Fencers, site crews and locksmiths need a two-handed bolt cutter that parts steel rod, wire, chain and padlock shackles where there is no power. It travels in a damp van tray 500 mm long and 140 mm wide, and hangs on the 5 mm hooks of a workshop board. One person uses it, often in wet gloves, and must not trap fingers at the end of a cut.

Edges wear and get reground. The user must then be able to bring them together again with one ordinary spanner, and to replace blunt jaws with common metric spanners.

We make forged hand tools and plan 50,000 of these a year. We have no welding bay, and our assemblers are semi-skilled, so no piece may need filing or fitting to its neighbour.

| Need | Target or limit |
|---|---|
| Thickest rod | 8 mm mild steel |
| Force from each hand | at most 450 N |
| Length | at most 500 mm |
| Width, shut | at most 140 mm |
| Mass | at most 1.7 kg |
| Opening at the nose | at least 15 mm |
| Gap between new edges, shut | at most 0.4 mm |
| Wear that can be taken up, at the nose | at least 1.5 mm |
| Room between the grips, shut | at least 35 mm |
| Cuts of 8 mm rod before regrinding | at least 500 |
| Works cost | at most 12 euros |

---

**What an 8 mm rod asks for**

The rod's section is 50 mm². At about 400 MPa it takes 20 kN to part, and the peak comes about half way through, with the edges 4 mm apart. I place the rod 20 mm ahead of the jaw pivots. At 450 N a hand, the tool must multiply force at least 45 times.

**Getting 20 kN from two hands**

1. **Two lever stages.** A single pair of levers 500 mm long, with 40 mm of jaw and half a grip taken off, has about 405 mm of handle. It needs 20 kN × 20/405 = 990 N a hand. I therefore put a toggle behind the jaws: the handles meet at a centre bolt and spread the jaw tails as they close.

2. **Lever lengths.** The tail bolts lie 77.5 mm behind the pivots, so each tail carries 20 kN × 20/77.5 = 5.2 kN. Half way through the rod, the centre bolt is 20 mm behind the line of the tail bolts, and the middle of the grip is 318 mm from it. Square to the handle, each hand gives 5.2 kN × 20/318 = 330 N. I size the handles for 400 N in that direction. Hands that push straight at each other have a lever of only about 235 mm, and must give 5.2 kN × 20/235 = 440 N. That is why the tubes are 310 mm long: at 265 mm the lever would be 200 mm and the push 520 N.

3. **Two pivots joined by straps.** Both jaws could share one bolt, each halved to 4 mm there. That bolt would take 25 kN in single shear, 320 MPa, and press on each jaw with 630 MPa. With separate pivots 40 mm apart, the 9.95 mm journals work in double shear at 160 MPa, and the pressure on an 8 mm jaw halves. The price is two straps, a second bolt and the next item.

4. **A timing roller.** Five pivots leave this linkage one freedom too many: one jaw could slide lengthwise past the other. A 6 × 8 mm bearing roller, half in each jaw on the line between the pivots, makes both rock through the same angle.

**Jaws that open, shut and wear**

5. **One jaw, used twice.** The cost limit decides this. The jaw is symmetrical about its middle plane, so the same forging turned over makes the pair and needs one die. It is 42CrMo4, toughened right through. Two 30° bevels make a 60° wedge, hardened to 56 HRC. The hard zone ends 7 mm ahead of the roller notch.

6. **Opening.** The tails touch after each jaw has turned 12.3°, with the nose 19 mm open. An 8 mm rod then enters until its centre is 20.7 mm from the pivot line, close to the 20 mm assumed.

7. **Stop lugs.** Lugs on the handle heads, about 44 mm behind the centre bolt, meet just as the noses touch. The centre bolt is then 5 mm short of the tail line, so the toggle can't lock over centre. If a hand still pushes with 400 N, the lugs take 400 × 318/44 = 2.9 kN instead of the edges.

8. **Setting the gap.** An eccentric tail bolt with 2 mm throw would have 5.2 kN × 2 mm = 10 N·m trying to turn it back. I use a hinged link between one handle and its jaw tail. An M8 screw swings it out by up to 5°. The tail moves 45.5 × sin 5° = 4 mm, which closes the nose by 4 × 43.5/77.5 = 2.2 mm. An M6 screw locks it, and both have 10 mm hexagons for one spanner.

**Handles within 1.7 kg**

9. **Tube on forged heads.** A solid bar as strong as 19 × 2 mm tube is 16 mm thick. Over 310 mm, two of them add 0.46 kg and bring the tool to about 2.0 kg. The tube is S355. Its mouth is flattened to 22.4 × 13 mm, with the long side in the plane of bending. At the end of the head's shank, 400 N gives 90 N·m on 463 mm³, or 195 MPa.

10. **No weld.** The tube is pressed over a 35 mm shank and dented into a hollow in it.

11. **Splay and grips.** Each handle leans out by 5°. Shut, the grips are at least 57 mm apart and their hanging eyes 46 mm. The grip is 107 mm long, with 87 mm clear ahead of the eye on the finger side. Its thirteen grooves, 0.8 mm deep, are there for wet gloves; a trial must show that they hold.

**Joints that can't be overtightened**

12. Every bolt has a shoulder for its lock nut, so tightening can't pinch the joint and nobody sets play by feel. The jaws have 0.1 mm of side play and the forks 0.3 mm. A knurl holds each pivot bolt in the front strap, so one spanner undoes it.

**Making the pieces**

- Jaws: drop forged, toughened, bored, bevelled and notched, edge-hardened, then ground. The forging needs draft and 1 mm of stock on machined faces.
- Heads: C45, drop forged, milled and bored, toughened to 30 HRC, powder coated. Fork, seats, bores and screw faces carry the accuracy; the rest stays as forged.
- Straps: C45, pierced and blanked, reamed, toughened and ground, in one thickness.
- Link: C45 strip, blanked, folded across the grain, then bored in line, tapped and toughened.
- Bolts and adjusting screw: 23MnB4, cold headed with rolled threads, then hardened. The three joint bolts share one shape.
- Tubes: sawn and flattened at constant girth, so the wall isn't stretched.
- Grips: injection moulded in TPE round a drawn core.
- Bought: roller, rivet, lock screw, nuts and washers.

**Putting it together**

1. Press each tube on its head and dent it. Rivet the link to the adjuster head. Powder coat both handles, with bores, threads and fork masked.
2. Slide the adjuster head's eye into the plain head's fork; fit the centre bolt, washer and nut.
3. Press the pivot bolts into the front strap. Add the jaws, greased roller, rear strap, washers and nuts.
4. Slide the jaw tails into fork and link; fit the tail bolts, washers and nuts.
5. Fit the adjusting screw, lock washer and lock screw; set the gap and lock it.
6. Push on the grips, eyes inward. Oil the joints and make a test cut.

**Check against the brief**

| Target | Verdict |
|---|---|
| 8 mm mild steel rod | To be tested; it may take up to 25 kN |
| Wire, chain, padlock shackles | Not shown: the 20 kN is for mild steel. Hardened ones need more and can chip the edges; please tell us the sizes and hardnesses you mean, so that we can work out the force and make test cuts |
| 450 N a hand | Missed. 330 N square to the handles and about 440 N when the hands push straight at each other, but friction in the bolts takes the straight push to an estimated 490 N dry and 470 N oiled. The 500 mm limit leaves no room for longer tubes |
| Length 500 mm | Met: 495 mm |
| Width 140 mm | Met: 134 mm with the handles 2° short of the stop lugs, and less on them |
| Mass 1.7 kg | Met: about 1.55 kg |
| Nose opening 15 mm | Met: 19 mm |
| Edge gap 0.4 mm | Met: 0 to 0.07 mm as set, an estimated 0.28 mm with all play taken up |
| Wear 1.5 mm at the nose | Met: 2.2 mm; only 1.0 mm at 20 mm from the pivots, so regrinding must take off more toward the nose, or the noses meet first and leave a gap behind them |
| Between grips 35 mm | Met: 46 mm at the eyes |
| 5 mm hook | Met: 5.5 mm eye |
| Spanners | Met: 10 mm for the gap; 10, 11 and 13 mm for the jaws |
| 500 cuts | To be tested |
| 12 euros | Not costed; served by the shared jaw, strap and bolt shapes and the plain tube. Piece prices must be added up before we order dies |

Weak spots still open:

- The hand force depends on how the user pushes. Oiled joints help, but don't cure the miss. To keep a dry straight push to 450 N, the rod must come down to 8 × √(450/490) = 7.7 mm, or to 6.9 mm if 8 mm needs 25 kN.
- The lock screw's thread leaves 1 mm of wall on each side, because the web must fit inside the link. Its tightening torque has yet to be set.
- The link folds C45 at an inside radius of about one thickness. The strip must come soft, and the first folds must be checked for cracks.
- Jaws and straps are unpainted steel and need oil in a damp van. A phosphate finish would hold the oil better; it isn't in the model yet, and must be decided before release.

Friction in the bolts takes a straight push over your 450 N a hand: to about 490 N when they have run dry, and 470 N if oil takes off a third of the friction. Should the rod prove to need 25 kN instead of 20, these become about 610 and 590 N. Can you accept that, or should we rate the tool for a thinner rod?

design.py (build123d, millimetres) builds the pieces and their assembly, and ends with product, the parts list, where each made piece names the folder of its shop programs. Its other words: bodies: what moves as one, the first standing still; joins: how the copies of a body hold; joints: a tree, each at 0 in the pose drawn; after: joints that move first; holds_by: the pair that keeps a setting, or hand, or load; stops: copies that meet at the end of a range; loops: pins that close a linkage; order: each copy with the way it comes from, and how far; show: about six seconds of the product at work; stands: false if it is held, hung or bolted down; set: formed after fitting; comes_out: pulls right out; along: threaded on before the wire is fixed; yearly: how many are made in a year; spec: the ratings, loads, sizes and flows of such a product.

FILE: design.py
"""Bolt cutter, 495 mm, centre cut: two forged jaws rock between straps, spread at their tails by a toggle."""
from math import cos, radians, sin, tan

from build123d import *


# Linkage: x runs from the jaw pivots toward the grips, and z = 0 is the middle plane
PIVOT_Y = 20
TAIL_X, TAIL_Y = 77.5, 26.5
CENTRE_X = 83
SPLAY = 5  # of each handle
SHUT, OPEN = -2, 114  # the handles' travel, from the stop lugs to where the jaw tails meet
# Setting the gap: with the lock screw backed off, the adjusting screw swings the link out and takes up 2.2 mm of wear at the nose
LOCK_TURN, ADJUST_TURN, LINK_SWING = 245, 570, 5

# Forgings; their outlines are lists of corners (x, y, radius)
DRAFT, EDGE_R, BLEND, RIB_SLOPE = 5, 1, 1.5, 25
STOCK, GRIND = 1, 0.2  # on machined faces, and the part of it that is ground off

# Jaw, about its pivot
JAW_T, EDGE_LAND = 8, 0.2
JAW_DRAFT, JAW_EDGE_R = 7, 2.5
NOSE, EDGE_GAP, BEVEL = 43.5, 0.1, 30  # two bevels make a wedge of 60 degrees; the noses touch as the stop lugs meet
EDGE_Y = EDGE_GAP / 2 - PIVOT_Y
BEVEL_END, RUN_OUT_R, RUN_OUT_Y = -10, 10, EDGE_Y - 1.5  # the bevel runs out in a cone under the strap
RUN_OUT_Z = EDGE_LAND / 2 + GRIND - (EDGE_Y - RUN_OUT_Y) * tan(radians(BEVEL))
HEEL_X, HEEL_RELIEF, HEEL_R = -11.3, 0.5, 2.5  # the heel under the strap is relieved, so that worn edges can be set closer
LIP_L, LIP_RELIEF = 8, 10  # the notch's rear lip is milled back at this angle, so that the two lips pass as the jaws open
JAW_TAIL = (TAIL_X, TAIL_Y - PIVOT_Y)
JAW_EYE, JAW_EYE_R = (TAIL_X, 6), 9.3
JAW = [(-NOSE, EDGE_Y - STOCK, 3.3), (1.3, EDGE_Y - STOCK, 3.5), (5.5, -18, 3), (TAIL_X + 1, -3.2, 4), (*JAW_EYE, 0),
       (70, 11, 4), (-22.5, 17.3, 52), (-NOSE, -14.5, 6)]
RECESS_AT, RECESS_L, RECESS_W, RECESS_DEPTH = (30, 0.8), 24.5, 11.5, 1.5
ROLLER_D, NOTCH_D = 6, 6.1  # DIN 5402 roller

# Straps and pivot bolts
STRAP_W, STRAP_R, STRAP_CORNER = 24.5, 33, 1
STRAP_T, SIDE_PLAY = 4.8, 0.05
PIVOT_HEAD_D, PIVOT_HEAD_H, PIVOT_RIM_H = 14.5, 3.2, 1.6
PIVOT_HOLE, PIVOT_PLAY, PIVOT_L = 10, 0.05, 30
PIVOT_NECK_D, PIVOT_NECK_L, PIVOT_LEAD = 10.1, 4, 0.7
PIVOT_PLAIN = JAW_T + 2 * (SIDE_PLAY + STRAP_T)  # the journal runs through both straps, and the nut is tightened on its shoulder
PIVOT_M, PIVOT_PITCH = 8, 1.25  # for an ISO 7040 M8 nut
PIVOT_THREAD_END = -PIVOT_PLAIN - PIVOT_PITCH

# Forks and their bolts
CHEEK_T, SLOT_W, END_FLOAT = 4, 8.3, 0.3
FORK_T = SLOT_W + 2 * CHEEK_T
JOINT_AF, HEAD_H, DISH_D, DISH_DEPTH = 11, 4, 8, 0.3
JOINT_HOLE, JOINT_PLAY, JOINT_L = 8, 0.1, 27
JOINT_PLAIN = FORK_T + END_FLOAT  # the nut is tightened on the journal's shoulder, and can't pinch the fork
JOINT_M, JOINT_PITCH = 6, 1  # for an ISO 7040 M6 nut
JOINT_THREAD_END = -JOINT_PLAIN - JOINT_PITCH
WASHER_T = 1.6  # ISO 7089, under each nut

# Plain head, about the centre bolt; a web is given by its half section (y, z, radius)
BOSS_R = 9.2
MOUTH = (54.5, 26.5)  # where a tube meets its head
PLAIN_T, WEB_T = 15, 7
PLAIN_TAIL = (TAIL_X - CENTRE_X, -TAIL_Y)
PLAIN = [(0, 0, 0), (-5.2, -7, 6), (-5.2, -18, 6), (0, -33.2, 10), (11, -32.7, 20), (53.6, -37, 2), (55.4, -16.5, 2),
         (49.6, -14.5, 5), (48.4, -1.6, 1.5), (39.9, -1.6, 1.5), (39.9, -12.5, 7), (8.7, -10, 7), (8.7, -1, 4)]
PLAIN_RIB = [(-20, 15, 4), (-20, -45, 4), (12.5, -45, 4), (13.5, -28.2, 1.5), (45.8, -31, 1.5), (46.2, -35.5, 3.5),
             (65, -37.2, 3.5), (66.5, -19.3, 3.5), (48.3, -17.7, 3.5), (47.6, -23.2, 2), (15.3, -20.3, 2), (15.3, 15, 4)]
PLAIN_WEB = [(-60, 0, 0), (60, 0, 0), (60, WEB_T / 2, 0), (-60, WEB_T / 2, 0)]
FORK_FLOOR, FORK_LEAN = 11, 12  # the slot's floor lies behind the line of the two bolts

# Adjuster head, about the centre bolt
ADJUSTER_T, EYE_BOSS_T = 16, 10.6  # as forged
WEB_BACK, EYE_BACK = 26.5, 34.5  # the web's edge under the bridge and round the rivet
ADJUSTER = [(0, 0, 0), (-7.6, 4.3, 4), (-3.5, 13.3, 14), (5.5, 17.3, 2), (7, WEB_BACK, 4), (24, WEB_BACK, 2), (27, EYE_BACK, 2),
            (40.5, EYE_BACK, 3), (43.5, 35.3, 4), (53.6, 36.7, 2), (55.4, 16, 2), (48.9, 13.5, 6), (47.9, 0, 1.5), (39.8, 0, 1.5),
            (38.8, 2, 1.5), (26.8, 2, 2), (24, -2.2, 3), (8, -2.2, 1)]
ADJUSTER_RIB = [(0.5, 8, 3.5), (47, 9.5, 4), (52, 18, 3), (66.5, 19.3, 3.5), (65, 37.2, 3.5), (47.8, 35.7, 3), (49.2, 17.6, 10), (0.5, 16.6, 3.5)]
ADJUSTER_WEB = [(-60, 0, 0), (60, 0, 0), (60, JAW_T / 2 + STOCK, 0), (3.8, JAW_T / 2 + STOCK, 4), (-3.5, 2.3, 4), (-60, 2.3, 0)]
SEAT_D, LINK_SEAT = 20, [(0, 26.5), (39.5, 26.5)]  # milled seats of the eye and the link, clear of its outline
RIVET_AT, RIVET_D, RIVET_HOLE, RIVET_HEAD_D, RIVET_HEAD_H = (40, 26), 5, 5.1, 8.8, 3

# Link, folded from strip, and setting screws, about the rivet
LINK_TAIL = (TAIL_X - CENTRE_X - RIVET_AT[0], TAIL_Y - RIVET_AT[1])
BRIDGE_FROM, BRIDGE_TO, BRIDGE_TOP = -34, -18, 10
FOLD_Y = BRIDGE_TOP - FORK_T / 2  # the axis of the half-round fold
FOLD_FADE, FOLD_RISE = 4, 8  # beside the bridge the fold fades into the flat cheeks
DIE_ROLL = 0.6  # the blank's rounded edge lies outside
LOCK_X, LOCK_SEAT_Y = -7.7, 8.3
# The cheeks are crowned under the lock washer, so that it bears in line with its screw at any setting
CROWN = (LOCK_X - 0.3, LOCK_SEAT_Y, 15)
CHEEK = [(BRIDGE_FROM - 1, 9, 2), (-54.4, 9.4, 8.7), (-54.4, -8.4, 8.7), (8.2, -8.2, 7.8), (8.2, 7.5, 7.8), CROWN, (BRIDGE_TO, 7, 2)]
LINK = [*CHEEK, (BRIDGE_TO, BRIDGE_TOP + 1, 0), (BRIDGE_FROM + 1, BRIDGE_TOP + 1, 0)]
ADJUST_X = (BRIDGE_FROM + BRIDGE_TO) / 2
ADJUST_M, ADJUST_PITCH, ADJUST_L, ADJUST_AF, ADJUST_THREAD_END = 8, 1.25, 18, 10, -1.5
ANVIL_Y, ANVIL_D = -0.5, 10  # the flat on the web that the adjusting screw bears on
LOCK_WASHER_D, LOCK_WASHER_T = 17, 3
LOCK_FACE_Y = 7.5  # the web is spot-faced clear of the washer
LOCK_M, LOCK_L, LOCK_TAP_Y, LOCK_DRILL, LOCK_DRILL_Y = 6, 12, -4.5, 5, -7  # tapped for an ISO 4017 M6 screw

# Tube: round, and flattened toward its mouth; flat-oval sections of one girth (from the mouth, width, height)
TUBE_L, TUBE_D, TUBE_W, TUBE_H = 310, 19, 22.4, 13
TUBE_WALL, SHANK_L, DENT_AT, DENT_R, DENT_DEPTH = 2, 35, 17, 8, 2
TUBE = [(0, TUBE_W, TUBE_H), (SHANK_L, TUBE_W, TUBE_H), (42, 21.4, 14.8), (158, TUBE_D, TUBE_D), (TUBE_L, TUBE_D, TUBE_D)]

# Grip
GRIP_L, GRIP_END_R = 107, 4
GRIP_FLOOR, GRIP_BORE, EYE_T = 4, 18.2, 4
GRIP_BANDS = [23, 24, 25, 25.7, 26.2, 26, 25.5, 25, 24.7, 25.2, 26, 26.7, 27.2, 27.2]  # diameters between the grooves
GROOVE_FIRST, GROOVE_PITCH, GROOVE_W, GROOVE_DEPTH = 6.8, 7.8, 2.6, 1
EYE_X, EYE_R, EYE_REACH, EYE_HOLE_Y, EYE_HOLE = 96.5, 9.5, 23.5, 17, 5.5

UP = (Align.CENTER, Align.CENTER, Align.MIN)
DOWN = (Align.CENTER, Align.CENTER, Align.MAX)
OUTWARD = Rot(-90, 0, 0)  # z along +y, for the setting screws
BEHIND = Rot(180, 0, 0)
RED = "#e0121a paint"


def outline(corners, eyes=()):
    """A polygon with rounded corners, blended into round eyes (centre, radius)."""
    with BuildSketch() as sketch:
        Polygon(*[c[:2] for c in corners], align=None)
        for centre, radius in eyes:
            with Locations(centre):
                Circle(radius)
        for x, y, radius in corners:
            if radius:
                fillet(sketch.vertices().sort_by_distance((x, y, 0))[0], radius)
    return sketch.sketch


def drafted(sketch, height, slope=DRAFT, edge=0):
    """A pad whose sides lean in, with a rounded top edge."""
    with BuildPart() as part:
        extrude(sketch, height)
        draft(part.faces().filter_by(Plane.XY, reverse=True), Plane.XY, slope)
        if edge:
            fillet(part.edges().group_by(Axis.Z)[-1], edge)
    return part.part


def hexagon_profile(across_flats):
    """The round, chamfered head (r, z) that a hexagon is trimmed from."""
    corner = across_flats / 2 / cos(radians(30))
    return [(corner, 0), (corner, HEAD_H - 0.5), (across_flats / 2 - 0.1, HEAD_H)]


def hexagon(across_flats):
    with BuildPart() as head:
        with BuildSketch(Plane.XZ):
            Polygon((0, 0), *hexagon_profile(across_flats), (0, HEAD_H), align=None)
        revolve()
        with BuildSketch():
            RegularPolygon(across_flats / 2, 6, major_radius=False)
        extrude(amount=HEAD_H, mode=Mode.INTERSECT)
    return head.part


def mouth(side):
    """Where a tube meets its head, x along the tube; side is 1 on the adjuster head and -1 on the plain one."""
    return Pos(MOUTH[0], side * MOUTH[1]) * Rot(0, 0, side * SPLAY)


def oval(along, width, height):
    with BuildSketch(Plane.YZ.offset(along)) as section:
        if width > height:
            SlotOverall(width, height)
        else:
            Circle(width / 2)
    return section.sketch


def dent(radius):
    with BuildPart() as ball:
        with Locations((DENT_AT, 0, DENT_DEPTH - DENT_R - TUBE_H / 2)):
            Sphere(radius, rotation=(0, 90, 0))
    return ball.part


def half_shank():
    # Fills the tube's mouth
    with BuildPart() as shank:
        extrude(oval(-2, TUBE_W - 2 * TUBE_WALL, TUBE_H - 2 * TUBE_WALL), SHANK_L + 2)
        split(bisect_by=Plane.XY)
        draft(shank.faces().filter_by(Plane.YZ), Plane.XY, 2 * DRAFT)
        fillet(shank.faces().sort_by(Axis.X)[-1].edges().filter_by(lambda edge: edge.center().Z > 1), 2)
    return shank.part


def head_forging(corners, web, rib, rib_t, bosses, boss_t, side):
    """A web inside the outline with a blended rib, round bosses and the shank, alike on both faces."""
    web_top = max(z for _, z, _ in web)
    with BuildPart() as head:
        extrude(Plane.YZ * outline(web), 100, both=True)
        add(Pos(0, 0, web_top) * drafted(outline(rib), rib_t / 2 - web_top, RIB_SLOPE, BLEND))
        fillet([wire.edges() for face in head.faces() for wire in face.inner_wires()][0], BLEND)
        add(drafted(outline(corners, [(at, BOSS_R - 0.3) for at in bosses]), FORK_T / 2), mode=Mode.INTERSECT)
        sides = head.faces().filter_by(lambda face: face.bounding_box().min.Z < 0.1)
        fillet(sides.edges().filter_by(lambda edge: edge.bounding_box().min.Z > 1), EDGE_R)
        with BuildSketch(mode=Mode.PRIVATE) as boss:
            Circle(BOSS_R)
        with Locations(*bosses):
            add(drafted(boss.sketch, boss_t / 2, edge=EDGE_R))
        add(mouth(side) * half_shank())
        mirror(about=Plane.XY)
        add(mouth(side) * dent(DENT_R + TUBE_WALL), mode=Mode.SUBTRACT)  # the hollow that the tube is dented into
    return head.part


def jaw_forging():
    top = JAW_T / 2 + STOCK
    with BuildPart() as jaw:
        add(drafted(outline(JAW, [(JAW_EYE, JAW_EYE_R)]), top, JAW_DRAFT, JAW_EDGE_R))
        with BuildSketch(mode=Mode.PRIVATE) as recess:
            SlotOverall(RECESS_L, RECESS_W)
        add(Pos(*RECESS_AT, top) * BEHIND * drafted(recess.sketch, RECESS_DEPTH + STOCK, 2 * DRAFT, EDGE_R), mode=Mode.SUBTRACT)
        mirror(about=Plane.XY)
    return jaw.part


def make_jaw():
    with BuildPart() as jaw:
        add(jaw_forging())
        split(bisect_by=Plane.XY)
        split(bisect_by=Plane.XY.offset(JAW_T / 2), keep=Keep.BOTTOM)
        split(bisect_by=Plane.ZX.offset(EDGE_Y))
        with Locations(Pos(BEVEL_END, EDGE_Y, EDGE_LAND / 2) * Rot(BEVEL, 0, 0)):  # the cutting edge's bevel
            Box(NOSE, 3 * JAW_T, JAW_T, align=(Align.MAX, Align.CENTER, Align.MIN), mode=Mode.SUBTRACT)
        with Locations((BEVEL_END, RUN_OUT_Y, RUN_OUT_Z)):
            Cone(0, RUN_OUT_R, RUN_OUT_R * tan(radians(BEVEL)), align=UP, mode=Mode.SUBTRACT)
        mirror(about=Plane.XY)
        with BuildSketch():
            SlotArc(Edge.make_line((0, EDGE_Y - HEEL_R), (HEEL_X, EDGE_Y + HEEL_RELIEF - HEEL_R)), 2 * HEEL_R)
        extrude(amount=JAW_T, both=True, mode=Mode.SUBTRACT)
        with Locations(Pos(0, EDGE_Y) * Rot(0, 0, LIP_RELIEF)):
            Box(LIP_L, 2 * HEEL_R, 2 * JAW_T, align=(Align.MIN, Align.MAX, Align.CENTER), mode=Mode.SUBTRACT)
        Hole(PIVOT_HOLE / 2)
        with Locations(JAW_TAIL):
            Hole(JOINT_HOLE / 2)
        with Locations((0, -PIVOT_Y)):  # the timing roller's notch
            Hole(NOTCH_D / 2)
    return jaw.part


def make_strap():
    with BuildPart() as strap:
        with BuildSketch() as plan:
            Circle(STRAP_R)
            Rectangle(STRAP_W, 2 * STRAP_R + 2, mode=Mode.INTERSECT)
            fillet(plan.vertices(), STRAP_CORNER)
            with Locations((0, PIVOT_Y), (0, -PIVOT_Y)):
                Circle(PIVOT_HOLE / 2, mode=Mode.SUBTRACT)
        extrude(amount=STRAP_T)
    return strap.part


def plain_forging():
    return head_forging(PLAIN, PLAIN_WEB, PLAIN_RIB, PLAIN_T, [(0, 0), PLAIN_TAIL], FORK_T, -1)


def make_plain_head():
    with BuildPart() as head:
        add(plain_forging())
        with Locations(Rot(0, 0, -FORK_LEAN) * Pos(FORK_FLOOR, 0)):  # the fork's slot
            Box(30, 100, SLOT_W, align=(Align.MAX, Align.CENTER, Align.CENTER), mode=Mode.SUBTRACT)
        with Locations((0, 0), PLAIN_TAIL):
            Hole(JOINT_HOLE / 2)
    return head.part


def adjuster_forging():
    return head_forging(ADJUSTER, ADJUSTER_WEB, ADJUSTER_RIB, ADJUSTER_T, [(0, 0)], EYE_BOSS_T, 1)


def make_adjuster_head():
    with BuildPart() as head:
        add(adjuster_forging())
        for side in (1, -1):
            with BuildSketch(Plane.XY.offset(side * JAW_T / 2)):
                Circle(SEAT_D / 2)
                SlotArc(Edge.make_line(*LINK_SEAT), SEAT_D)
            extrude(amount=side * JAW_T, mode=Mode.SUBTRACT)
        Hole(JOINT_HOLE / 2)
        with Locations(RIVET_AT):
            Hole(RIVET_HOLE / 2)
        with Locations(Pos(RIVET_AT[0] + ADJUST_X, RIVET_AT[1] + ANVIL_Y) * OUTWARD):
            Cylinder(ANVIL_D / 2, 5, align=UP, mode=Mode.SUBTRACT)
        for d, floor in ((SEAT_D, LOCK_FACE_Y), (LOCK_DRILL, LOCK_DRILL_Y), (LOCK_M, LOCK_TAP_Y)):  # the lock screw's thread
            with Locations(Pos(RIVET_AT[0] + LOCK_X, RIVET_AT[1] + floor) * OUTWARD):
                Cylinder(d / 2, 20, align=UP, mode=Mode.SUBTRACT)
    return head.part


def fold(width):
    """The room inside one face of the folded strip: half round at the bridge, and higher than the cheeks beside it."""
    with BuildPart() as room:
        for x, rise in ((-60, FOLD_RISE), (BRIDGE_FROM - FOLD_FADE, FOLD_RISE), (BRIDGE_FROM, 0), (BRIDGE_TO, 0), (BRIDGE_TO + FOLD_FADE, FOLD_RISE), (15, FOLD_RISE)):
            with BuildSketch(Plane.YZ.offset(x)):
                with Locations((FOLD_Y + rise - 20, 0)):
                    SlotCenterToCenter(40, width)
        loft(ruled=True)
    return room.part


def make_link():
    with BuildPart() as link:
        extrude(outline(LINK), FORK_T / 2, both=True)
        fillet(link.faces().filter_by(Plane.XY).edges(), DIE_ROLL)
        add(fold(FORK_T), mode=Mode.INTERSECT)
        add(fold(SLOT_W), mode=Mode.SUBTRACT)
        Hole(RIVET_HOLE / 2)
        with Locations(LINK_TAIL):
            Hole(JOINT_HOLE / 2)
        with Locations(Pos(ADJUST_X, 0) * OUTWARD):
            Cylinder(ADJUST_M / 2, 20, align=UP, mode=Mode.SUBTRACT)
    return link.part


def make_tube():
    with BuildPart() as bore:
        loft([oval(along, width - 2 * TUBE_WALL, height - 2 * TUBE_WALL) for along, width, height in TUBE], ruled=True)
        add(dent(DENT_R + TUBE_WALL), mode=Mode.SUBTRACT)
    with BuildPart() as tube:
        loft([oval(*section) for section in TUBE], ruled=True)
        add([dent(DENT_R), bore.part], mode=Mode.SUBTRACT)
    return tube.part


def grip_solid():
    """The grip's outside, along x from its mouth, with the hanging eye toward -y."""
    radii = [d / 2 for d in GRIP_BANDS]
    side = [(0, 0, 0), (0, radii[0], 0.8)]
    for k, (before, after) in enumerate(zip(radii, radii[1:])):
        x, r = GROOVE_FIRST + k * GROOVE_PITCH, (before + after) / 2
        side += [(x - GROOVE_W / 2, (before + 2 * r) / 3, 2), (x, r - GROOVE_DEPTH, 0.8), (x + GROOVE_W / 2, (after + 2 * r) / 3, 2)]
    with BuildPart() as grip:
        revolve(outline(side + [(GRIP_L, radii[-1], GRIP_END_R), (GRIP_L, 0, 0)]), Axis.X)
        with BuildSketch(mode=Mode.PRIVATE) as eye:
            with Locations((EYE_X, -EYE_REACH / 2)):
                Rectangle(2 * EYE_R, EYE_REACH)
            fillet(eye.vertices().group_by(Axis.Y)[0], EYE_R - 0.5)
        tab = drafted(eye.sketch, EYE_T / 2, slope=2, edge=1)
        add([tab, tab.mirror(Plane.XY)])
        with Locations((EYE_X, -EYE_HOLE_Y)):
            Hole(EYE_HOLE / 2)
    return grip.part


def make_grip():
    with BuildPart() as grip:
        add(grip_solid())
        with Locations(Plane.YZ):
            Cylinder(GRIP_BORE / 2, GRIP_L - GRIP_FLOOR, align=UP, mode=Mode.SUBTRACT)
    return grip.part


def stem(d, plain, thread, length):
    """A bolt below its head: a plain journal, a square shoulder, and the thread with a chamfered tip."""
    with BuildPart() as part:
        Cylinder(thread / 2, length, align=DOWN)
        chamfer(part.edges().sort_by(Axis.Z)[0], 0.6)
        Cylinder(d / 2, plain, align=DOWN)
    return part.part


def make_pivot_bolt():
    rim = PIVOT_HEAD_D / 2
    with BuildPart() as bolt:
        with BuildSketch(Plane.XZ) as head:
            with BuildLine():
                Polyline((0, PIVOT_HEAD_H), (0, 0), (rim, 0), (rim, PIVOT_RIM_H))
                TangentArc((0, PIVOT_HEAD_H), (rim, PIVOT_RIM_H), tangent=(1, 0))
            make_face()
            fillet(head.vertices().sort_by_distance((rim, PIVOT_RIM_H, 0))[0], 0.8)
        revolve()
        Cylinder(PIVOT_NECK_D / 2, PIVOT_NECK_L, align=DOWN)  # a knurl, whose teeth bite deeper into the strap than this
        with Locations((0, 0, -PIVOT_NECK_L)):  # its lead-in
            Cone((PIVOT_HOLE - PIVOT_PLAY) / 2, PIVOT_NECK_D / 2, PIVOT_LEAD, align=DOWN)
        add(stem(PIVOT_HOLE - PIVOT_PLAY, PIVOT_PLAIN, PIVOT_M, PIVOT_L))
    return bolt.part


def make_joint_bolt():
    with BuildPart() as bolt:
        add(hexagon(JOINT_AF))
        with Locations((0, 0, HEAD_H)):
            Cone(DISH_D / 2 - 1, DISH_D / 2, DISH_DEPTH, align=DOWN, mode=Mode.SUBTRACT)
        add(stem(JOINT_HOLE - JOINT_PLAY, JOINT_PLAIN, JOINT_M, JOINT_L))
    return bolt.part


def make_screw(d, length, across_flats):
    with BuildPart() as screw:
        Cylinder(d / 2, length, align=DOWN)
        chamfer(screw.edges().sort_by(Axis.Z)[0], 0.6)
        add(hexagon(across_flats))
    return screw.part


def make_adjusting_screw():
    return make_screw(ADJUST_M, ADJUST_L, ADJUST_AF)


def make_lock_nut(d, across_flats, hex_h, height):
    with BuildPart() as nut:
        with BuildSketch():
            RegularPolygon(across_flats / 2, 6, major_radius=False)
        extrude(amount=hex_h)
        with Locations((0, 0, hex_h)):
            Cone(0.47 * across_flats, 0.4 * across_flats, height - hex_h, align=UP)
        Hole(d / 2)
    return nut.part


def make_washer(bore, d, thickness):
    with BuildPart() as washer:
        Cylinder(d / 2, thickness, align=UP)
        Hole(bore / 2)
    return washer.part


def make_rivet():
    with BuildPart() as rivet:
        with BuildSketch(Plane.XZ):
            with BuildLine():
                Polyline((0, RIVET_HEAD_H), (0, -FORK_T / 2), (RIVET_D / 2, -FORK_T / 2), (RIVET_D / 2, 0), (RIVET_HEAD_D / 2, 0))
                TangentArc((0, RIVET_HEAD_H), (RIVET_HEAD_D / 2, 0), tangent=(1, 0))
            make_face()
        revolve()
        mirror(about=Plane.XY.offset(-FORK_T / 2))
    return rivet.part


def make_roller():
    with BuildPart() as roller:
        Cylinder(ROLLER_D / 2, JAW_T)
        chamfer(roller.edges().filter_by(GeomType.CIRCLE), 0.3)
    return roller.part


STRAP_Z = JAW_T / 2 + SIDE_PLAY
STRAP_FACE = STRAP_Z + STRAP_T
MIDDLE = PIVOT_L - STRAP_FACE  # height of the middle plane when the pivot bolts' tips are on the floor
JAW_AT = [Pos(0, PIVOT_Y, MIDDLE), Pos(0, -PIVOT_Y, MIDDLE) * BEHIND]
PIVOTS = [Pos(0, side * PIVOT_Y, MIDDLE) for side in (1, -1)]

TAILS = [Pos(TAIL_X, side * TAIL_Y, MIDDLE) for side in (1, -1)]
CENTRE = Pos(CENTRE_X, 0, MIDDLE)
RIVET = CENTRE * Pos(*RIVET_AT)
HANDLES = [CENTRE * mouth(side) for side in (1, -1)]
ADJUSTING = RIVET * Pos(ADJUST_X, ANVIL_Y + ADJUST_L) * OUTWARD
LOCK = RIVET * Pos(LOCK_X, LOCK_SEAT_Y) * OUTWARD

if __name__ == "__main__":
    jaw, strap, tube, grip = make_jaw(), make_strap(), make_tube(), make_grip()
    pivot_bolt, joint_bolt = make_pivot_bolt(), make_joint_bolt()
    pivot_washer, joint_washer = make_washer(8.4, 16, WASHER_T), make_washer(6.4, 12, WASHER_T)
    pivot_nut, joint_nut = make_lock_nut(PIVOT_M, 13, 6.8, 9.2), make_lock_nut(JOINT_M, 10, 5.2, 7)
    grip_at = Pos(TUBE_L + GRIP_FLOOR - GRIP_L, 0)
    assembly = Compound(children=[
        Pos(0, 0, MIDDLE + STRAP_Z) * strap,  # Strap-1
        Pos(0, 0, MIDDLE - STRAP_FACE) * strap,  # Strap-2
        *[at * jaw for at in JAW_AT],  # Jaw
        Pos(0, 0, MIDDLE) * make_roller(),  # Timing roller-1
        *[at * Pos(0, 0, STRAP_FACE) * pivot_bolt for at in PIVOTS],  # Pivot bolt
        *[at * BEHIND * Pos(0, 0, STRAP_FACE) * pivot_washer for at in PIVOTS],  # Pivot washer
        *[at * BEHIND * Pos(0, 0, STRAP_FACE + WASHER_T) * pivot_nut for at in PIVOTS],  # Pivot nut
        CENTRE * make_plain_head(),  # Plain head-1
        CENTRE * make_adjuster_head(),  # Adjuster head-1
        RIVET * make_link(),  # Link-1
        RIVET * Pos(0, 0, FORK_T / 2) * make_rivet(),  # Rivet-1
        ADJUSTING * Rot(0, 0, 30) * make_adjusting_screw(),  # Adjusting screw-1
        LOCK * make_washer(6.4, LOCK_WASHER_D, LOCK_WASHER_T),  # Lock washer-1
        LOCK * Pos(0, 0, LOCK_WASHER_T) * Rot(0, 0, 20) * make_screw(LOCK_M, LOCK_L, 10),  # Lock screw-1
        *[at * Pos(0, 0, FORK_T / 2) * Rot(0, 0, turn) * joint_bolt for at, turn in zip(TAILS, (10, 30))],  # Tail bolt
        CENTRE * Pos(0, 0, FORK_T / 2) * Rot(0, 0, 30) * joint_bolt,  # Centre bolt-1
        *[at * BEHIND * Pos(0, 0, FORK_T / 2 + END_FLOAT) * joint_washer for at in (*TAILS, CENTRE)],  # Joint washer
        *[at * BEHIND * Pos(0, 0, FORK_T / 2 + END_FLOAT + WASHER_T) * joint_nut for at in (*TAILS, CENTRE)],  # Joint nut
        *[at * tube for at in HANDLES],  # Handle tube
        HANDLES[0] * grip_at * grip,  # Grip-1
        HANDLES[1] * grip_at * BEHIND * grip,  # Grip-2
    ])

Z = [0, 0, 1]
ALONG = [[cos(radians(SPLAY)), side * sin(radians(SPLAY)), 0] for side in (1, -1)]
SLACKENED = {"lock": LOCK_TURN, "handles": 30}
JOINT_THREAD = [{"male": True, "d": JOINT_M, "pitch": JOINT_PITCH, "from": [0, 0, -JOINT_L], "to": [0, 0, JOINT_THREAD_END]}]
product = {
    "name": "Bolt cutter, 495 mm",
    "yearly": 50000,
    "pieces": {
        "Jaw": {"folder": "jaw", "material": "alloy steel 42CrMo4", "finish": "steel"},
        "Strap": {"folder": "strap", "material": "steel C45", "finish": "steel"},
        "Pivot bolt": {"folder": "pivot_bolt", "material": "bolt steel 23MnB4", "finish": "zinc steel",
                       "threads": [{"male": True, "d": PIVOT_M, "pitch": PIVOT_PITCH, "from": [0, 0, -PIVOT_L], "to": [0, 0, PIVOT_THREAD_END]}]},
        "Plain head": {"folder": "plain_head", "material": "steel C45", "finish": RED},
        "Adjuster head": {"folder": "adjuster_head", "material": "steel C45", "finish": RED},
        "Link": {"folder": "link", "material": "steel C45", "finish": RED,
                 "threads": [{"male": False, "d": ADJUST_M, "pitch": ADJUST_PITCH, "from": [ADJUST_X, BRIDGE_TOP - CHEEK_T, 0], "to": [ADJUST_X, BRIDGE_TOP, 0]}]},
        "Adjusting screw": {"folder": "adjusting_screw", "material": "bolt steel 23MnB4", "finish": "blackened steel",
                            "threads": [{"male": True, "d": ADJUST_M, "pitch": ADJUST_PITCH, "from": [0, 0, -ADJUST_L], "to": [0, 0, ADJUST_THREAD_END]}]},
        "Tail bolt": {"folder": "tail_bolt", "material": "bolt steel 23MnB4", "finish": "zinc steel", "threads": JOINT_THREAD},
        "Centre bolt": {"folder": "centre_bolt", "material": "bolt steel 23MnB4", "finish": RED, "threads": JOINT_THREAD},
        "Handle tube": {"folder": "handle_tube", "material": "structural steel S355", "finish": RED, "set": True},
        "Grip": {"folder": "grip", "material": "TPE", "finish": "black rubber"},
        "Timing roller": {"bought": "hardened bearing roller 6 x 8, DIN 5402", "material": "bearing steel 100Cr6", "finish": "steel"},
        "Pivot washer": {"bought": "ISO7089 M8"},
        "Joint washer": {"bought": "ISO7089 M6"},
        "Pivot nut": {"bought": "ISO7040 M8"},  # all five nuts are tightened on their bolts' shoulders
        "Joint nut": {"bought": "ISO7040 M6"},
        "Rivet": {"bought": f"RIVET {RIVET_D}x{FORK_T:g}", "finish": RED},
        "Lock screw": {"bought": f"ISO4017 M{LOCK_M}x{LOCK_L}", "finish": "blackened steel"},
        "Lock washer": {"bought": "hardened clamping washer M6, 6.4 x 17 x 3, DIN 6340", "material": "steel C45", "finish": "blackened steel"},
    },
    "bodies": {
        "straps": ["Strap-1", "Strap-2"],
        "adjuster jaw": ["Jaw-1"],
        "plain jaw": ["Jaw-2"],
        "roller": ["Timing roller-1"],
        "adjuster handle": ["Adjuster head-1", "Handle tube-1", "Grip-1"],
        "link": ["Link-1", "Rivet-1", "Tail bolt-1", "Joint washer-1", "Joint nut-1"],
        "adjusting screw": ["Adjusting screw-1"],
        "lock screw": ["Lock screw-1", "Lock washer-1"],  # the washer lies loose under the head
        "plain handle": ["Plain head-1", "Handle tube-2", "Grip-2", "Tail bolt-2", "Joint washer-2", "Joint nut-2",
                         "Centre bolt-1", "Joint washer-3", "Joint nut-3"],
    },
    "joins": [["Pivot bolt-1", "Strap-1", "press"], ["Pivot bolt-2", "Strap-1", "press"],
              ["Handle tube-1", "Adjuster head-1", "crimp"], ["Handle tube-2", "Plain head-1", "crimp"],
              ["Grip-1", "Handle tube-1", "press"], ["Grip-2", "Handle tube-2", "press"]],
    "joints": [
        {"name": "adjuster jaw", "type": "hinge", "on": "straps", "moves": "adjuster jaw", "at": PIVOTS[0].position, "axis": Z},
        {"name": "plain jaw", "type": "hinge", "on": "straps", "moves": "plain jaw", "at": PIVOTS[1].position, "axis": Z},
        {"name": "roller", "type": "slide", "on": "straps", "moves": "roller", "at": [0, 0, MIDDLE], "axis": [1, 0, 0]},
        {"name": "tail", "type": "hinge", "on": "plain jaw", "moves": "plain handle", "at": TAILS[1].position, "axis": Z},
        {"name": "handles", "type": "hinge", "on": "plain handle", "moves": "adjuster handle", "at": CENTRE.position, "axis": Z,
         "range": [SHUT, OPEN], "after": {"link": 0}, "holds_by": "hand"},  # new edges meet at link 0; its other settings are for worn ones
        {"name": "lock", "type": "screw", "on": "adjuster handle", "moves": "lock screw", "at": LOCK.position, "axis": [0, 1, 0], "pitch": 1,
         "range": [0, 3600], "comes_out": True, "holds_by": ["Lock washer-1", "Link-1"]},
        # The adjusting screw pushes the link out and the lock screw pulls it back, so its stops move with them
        {"name": "link", "type": "hinge", "on": "adjuster handle", "moves": "link", "at": RIVET.position, "axis": [0, 0, -1],
         "range": [0, LINK_SWING], "after": SLACKENED, "holds_by": ["Adjusting screw-1", "Adjuster head-1"]},
        {"name": "adjust", "type": "screw", "on": "link", "moves": "adjusting screw", "at": ADJUSTING.position, "axis": [0, -1, 0], "pitch": ADJUST_PITCH,
         "range": [-3100, ADJUST_TURN], "comes_out": True, "after": {**SLACKENED, "link": LINK_SWING}, "holds_by": ["Adjusting screw-1", "Adjuster head-1"]},
    ],
    "loops": [
        {"between": ["link", "adjuster jaw"], "at": TAILS[0].position, "axis": Z},
        *[{"between": [body, "roller"], "type": "slot", "at": [0, 0, MIDDLE], "axis": Z, "along": [0, 1, 0]} for body in ("adjuster jaw", "plain jaw")],
    ],
    "stops": [{"joint": "handles", "at": SHUT, "between": ["Adjuster head-1", "Plain head-1"]},
              {"joint": "handles", "at": OPEN, "between": ["Jaw-1", "Jaw-2"]},
              {"joint": "link", "at": 0, "between": ["Adjusting screw-1", "Adjuster head-1"]},
              {"joint": "link", "at": LINK_SWING, "between": ["Link-1", "Lock washer-1"]}],
    "order": [
        {"group": "adjuster handle", "steps": [
            {"put": ["Adjuster head-1"]},
            {"put": ["Handle tube-1"], "from": ALONG[0], "travel": 40},
            {"put": ["Link-1"], "from": [-1, 0, 0], "travel": 60},
            {"put": ["Rivet-1"], "from": Z, "travel": 25}]},
        {"group": "handles", "steps": [
            {"put": ["Plain head-1"]},
            {"put": ["Handle tube-2"], "from": ALONG[1], "travel": 40},
            {"put": ["@adjuster handle"], "from": [0, 1, 0], "travel": 30},
            {"put": ["Centre bolt-1"], "from": Z, "travel": 30},
            {"put": ["Joint washer-3"], "from": [0, 0, -1], "travel": 12},
            {"put": ["Joint nut-3"], "from": [0, 0, -1], "travel": 12}]},
        {"group": "cutting head", "steps": [
            {"put": ["Strap-1"]},
            {"put": ["Pivot bolt-1", "Pivot bolt-2"], "from": Z, "travel": 35},
            {"put": ["Jaw-1"], "from": [0, 0, -1], "travel": 30},
            {"put": ["Jaw-2"], "from": [0, 0, -1], "travel": 30},
            {"put": ["Timing roller-1"], "from": [0, 0, -1], "travel": 30},
            {"put": ["Strap-2"], "from": [0, 0, -1], "travel": 20},
            {"put": ["Pivot washer-1", "Pivot washer-2"], "from": [0, 0, -1], "travel": 15},
            {"put": ["Pivot nut-1", "Pivot nut-2"], "from": [0, 0, -1], "travel": 15}]},
        {"put": ["@cutting head"]},
        {"put": ["@handles"], "from": [1, 0, 0], "travel": 30},
        {"put": ["Tail bolt-1", "Tail bolt-2"], "from": Z, "travel": 30},
        {"put": ["Joint washer-1", "Joint washer-2"], "from": [0, 0, -1], "travel": 12},
        {"put": ["Joint nut-1", "Joint nut-2"], "from": [0, 0, -1], "travel": 12},
        {"put": ["Adjusting screw-1", "Lock washer-1"], "from": [0, 1, 0], "travel": 15},
        {"put": ["Lock screw-1"], "from": [0, 1, 0], "travel": 20},
        {"put": ["Grip-1"], "from": ALONG[0], "travel": GRIP_L},
        {"put": ["Grip-2"], "from": ALONG[1], "travel": GRIP_L},
    ],
    "show": [{"move": {"handles": 110, "link": 0}, "seconds": 1.4},
             {"move": {"handles": SHUT, "link": 0}, "seconds": 1.6},
             {"move": {**SLACKENED, "link": 0}, "seconds": 0.8},
             {"move": {**SLACKENED, "adjust": ADJUST_TURN, "link": LINK_SWING}, "seconds": 1},
             {"move": {**SLACKENED, "adjust": 0, "link": 0}, "seconds": 0.8},
             {"move": {"lock": 0, "handles": 0, "link": 0}, "seconds": 0.8}],
    "stands": False,
    # Rated for 8 mm mild steel, 20 mm ahead of the pivots: 20 kN on the edges, and handles sized for 400 N on each grip.
    "spec": {"size": [495, 135, None], "grams": 1550,
             "work": [{"drive": "handles", "by": "arm", "out": "plain jaw", "travel": 12, "newtons": 2 * 20000 * 20}],
             "loads": [{"joint": "handles", "newtons": 400},
                       *[{"on": jaw, "newtons": 20000, "way": [0, side, 0], "at": [-20, side * EDGE_GAP / 2, MIDDLE]}
                         for jaw, side in (("Jaw-1", 1), ("Jaw-2", -1))]]},
}
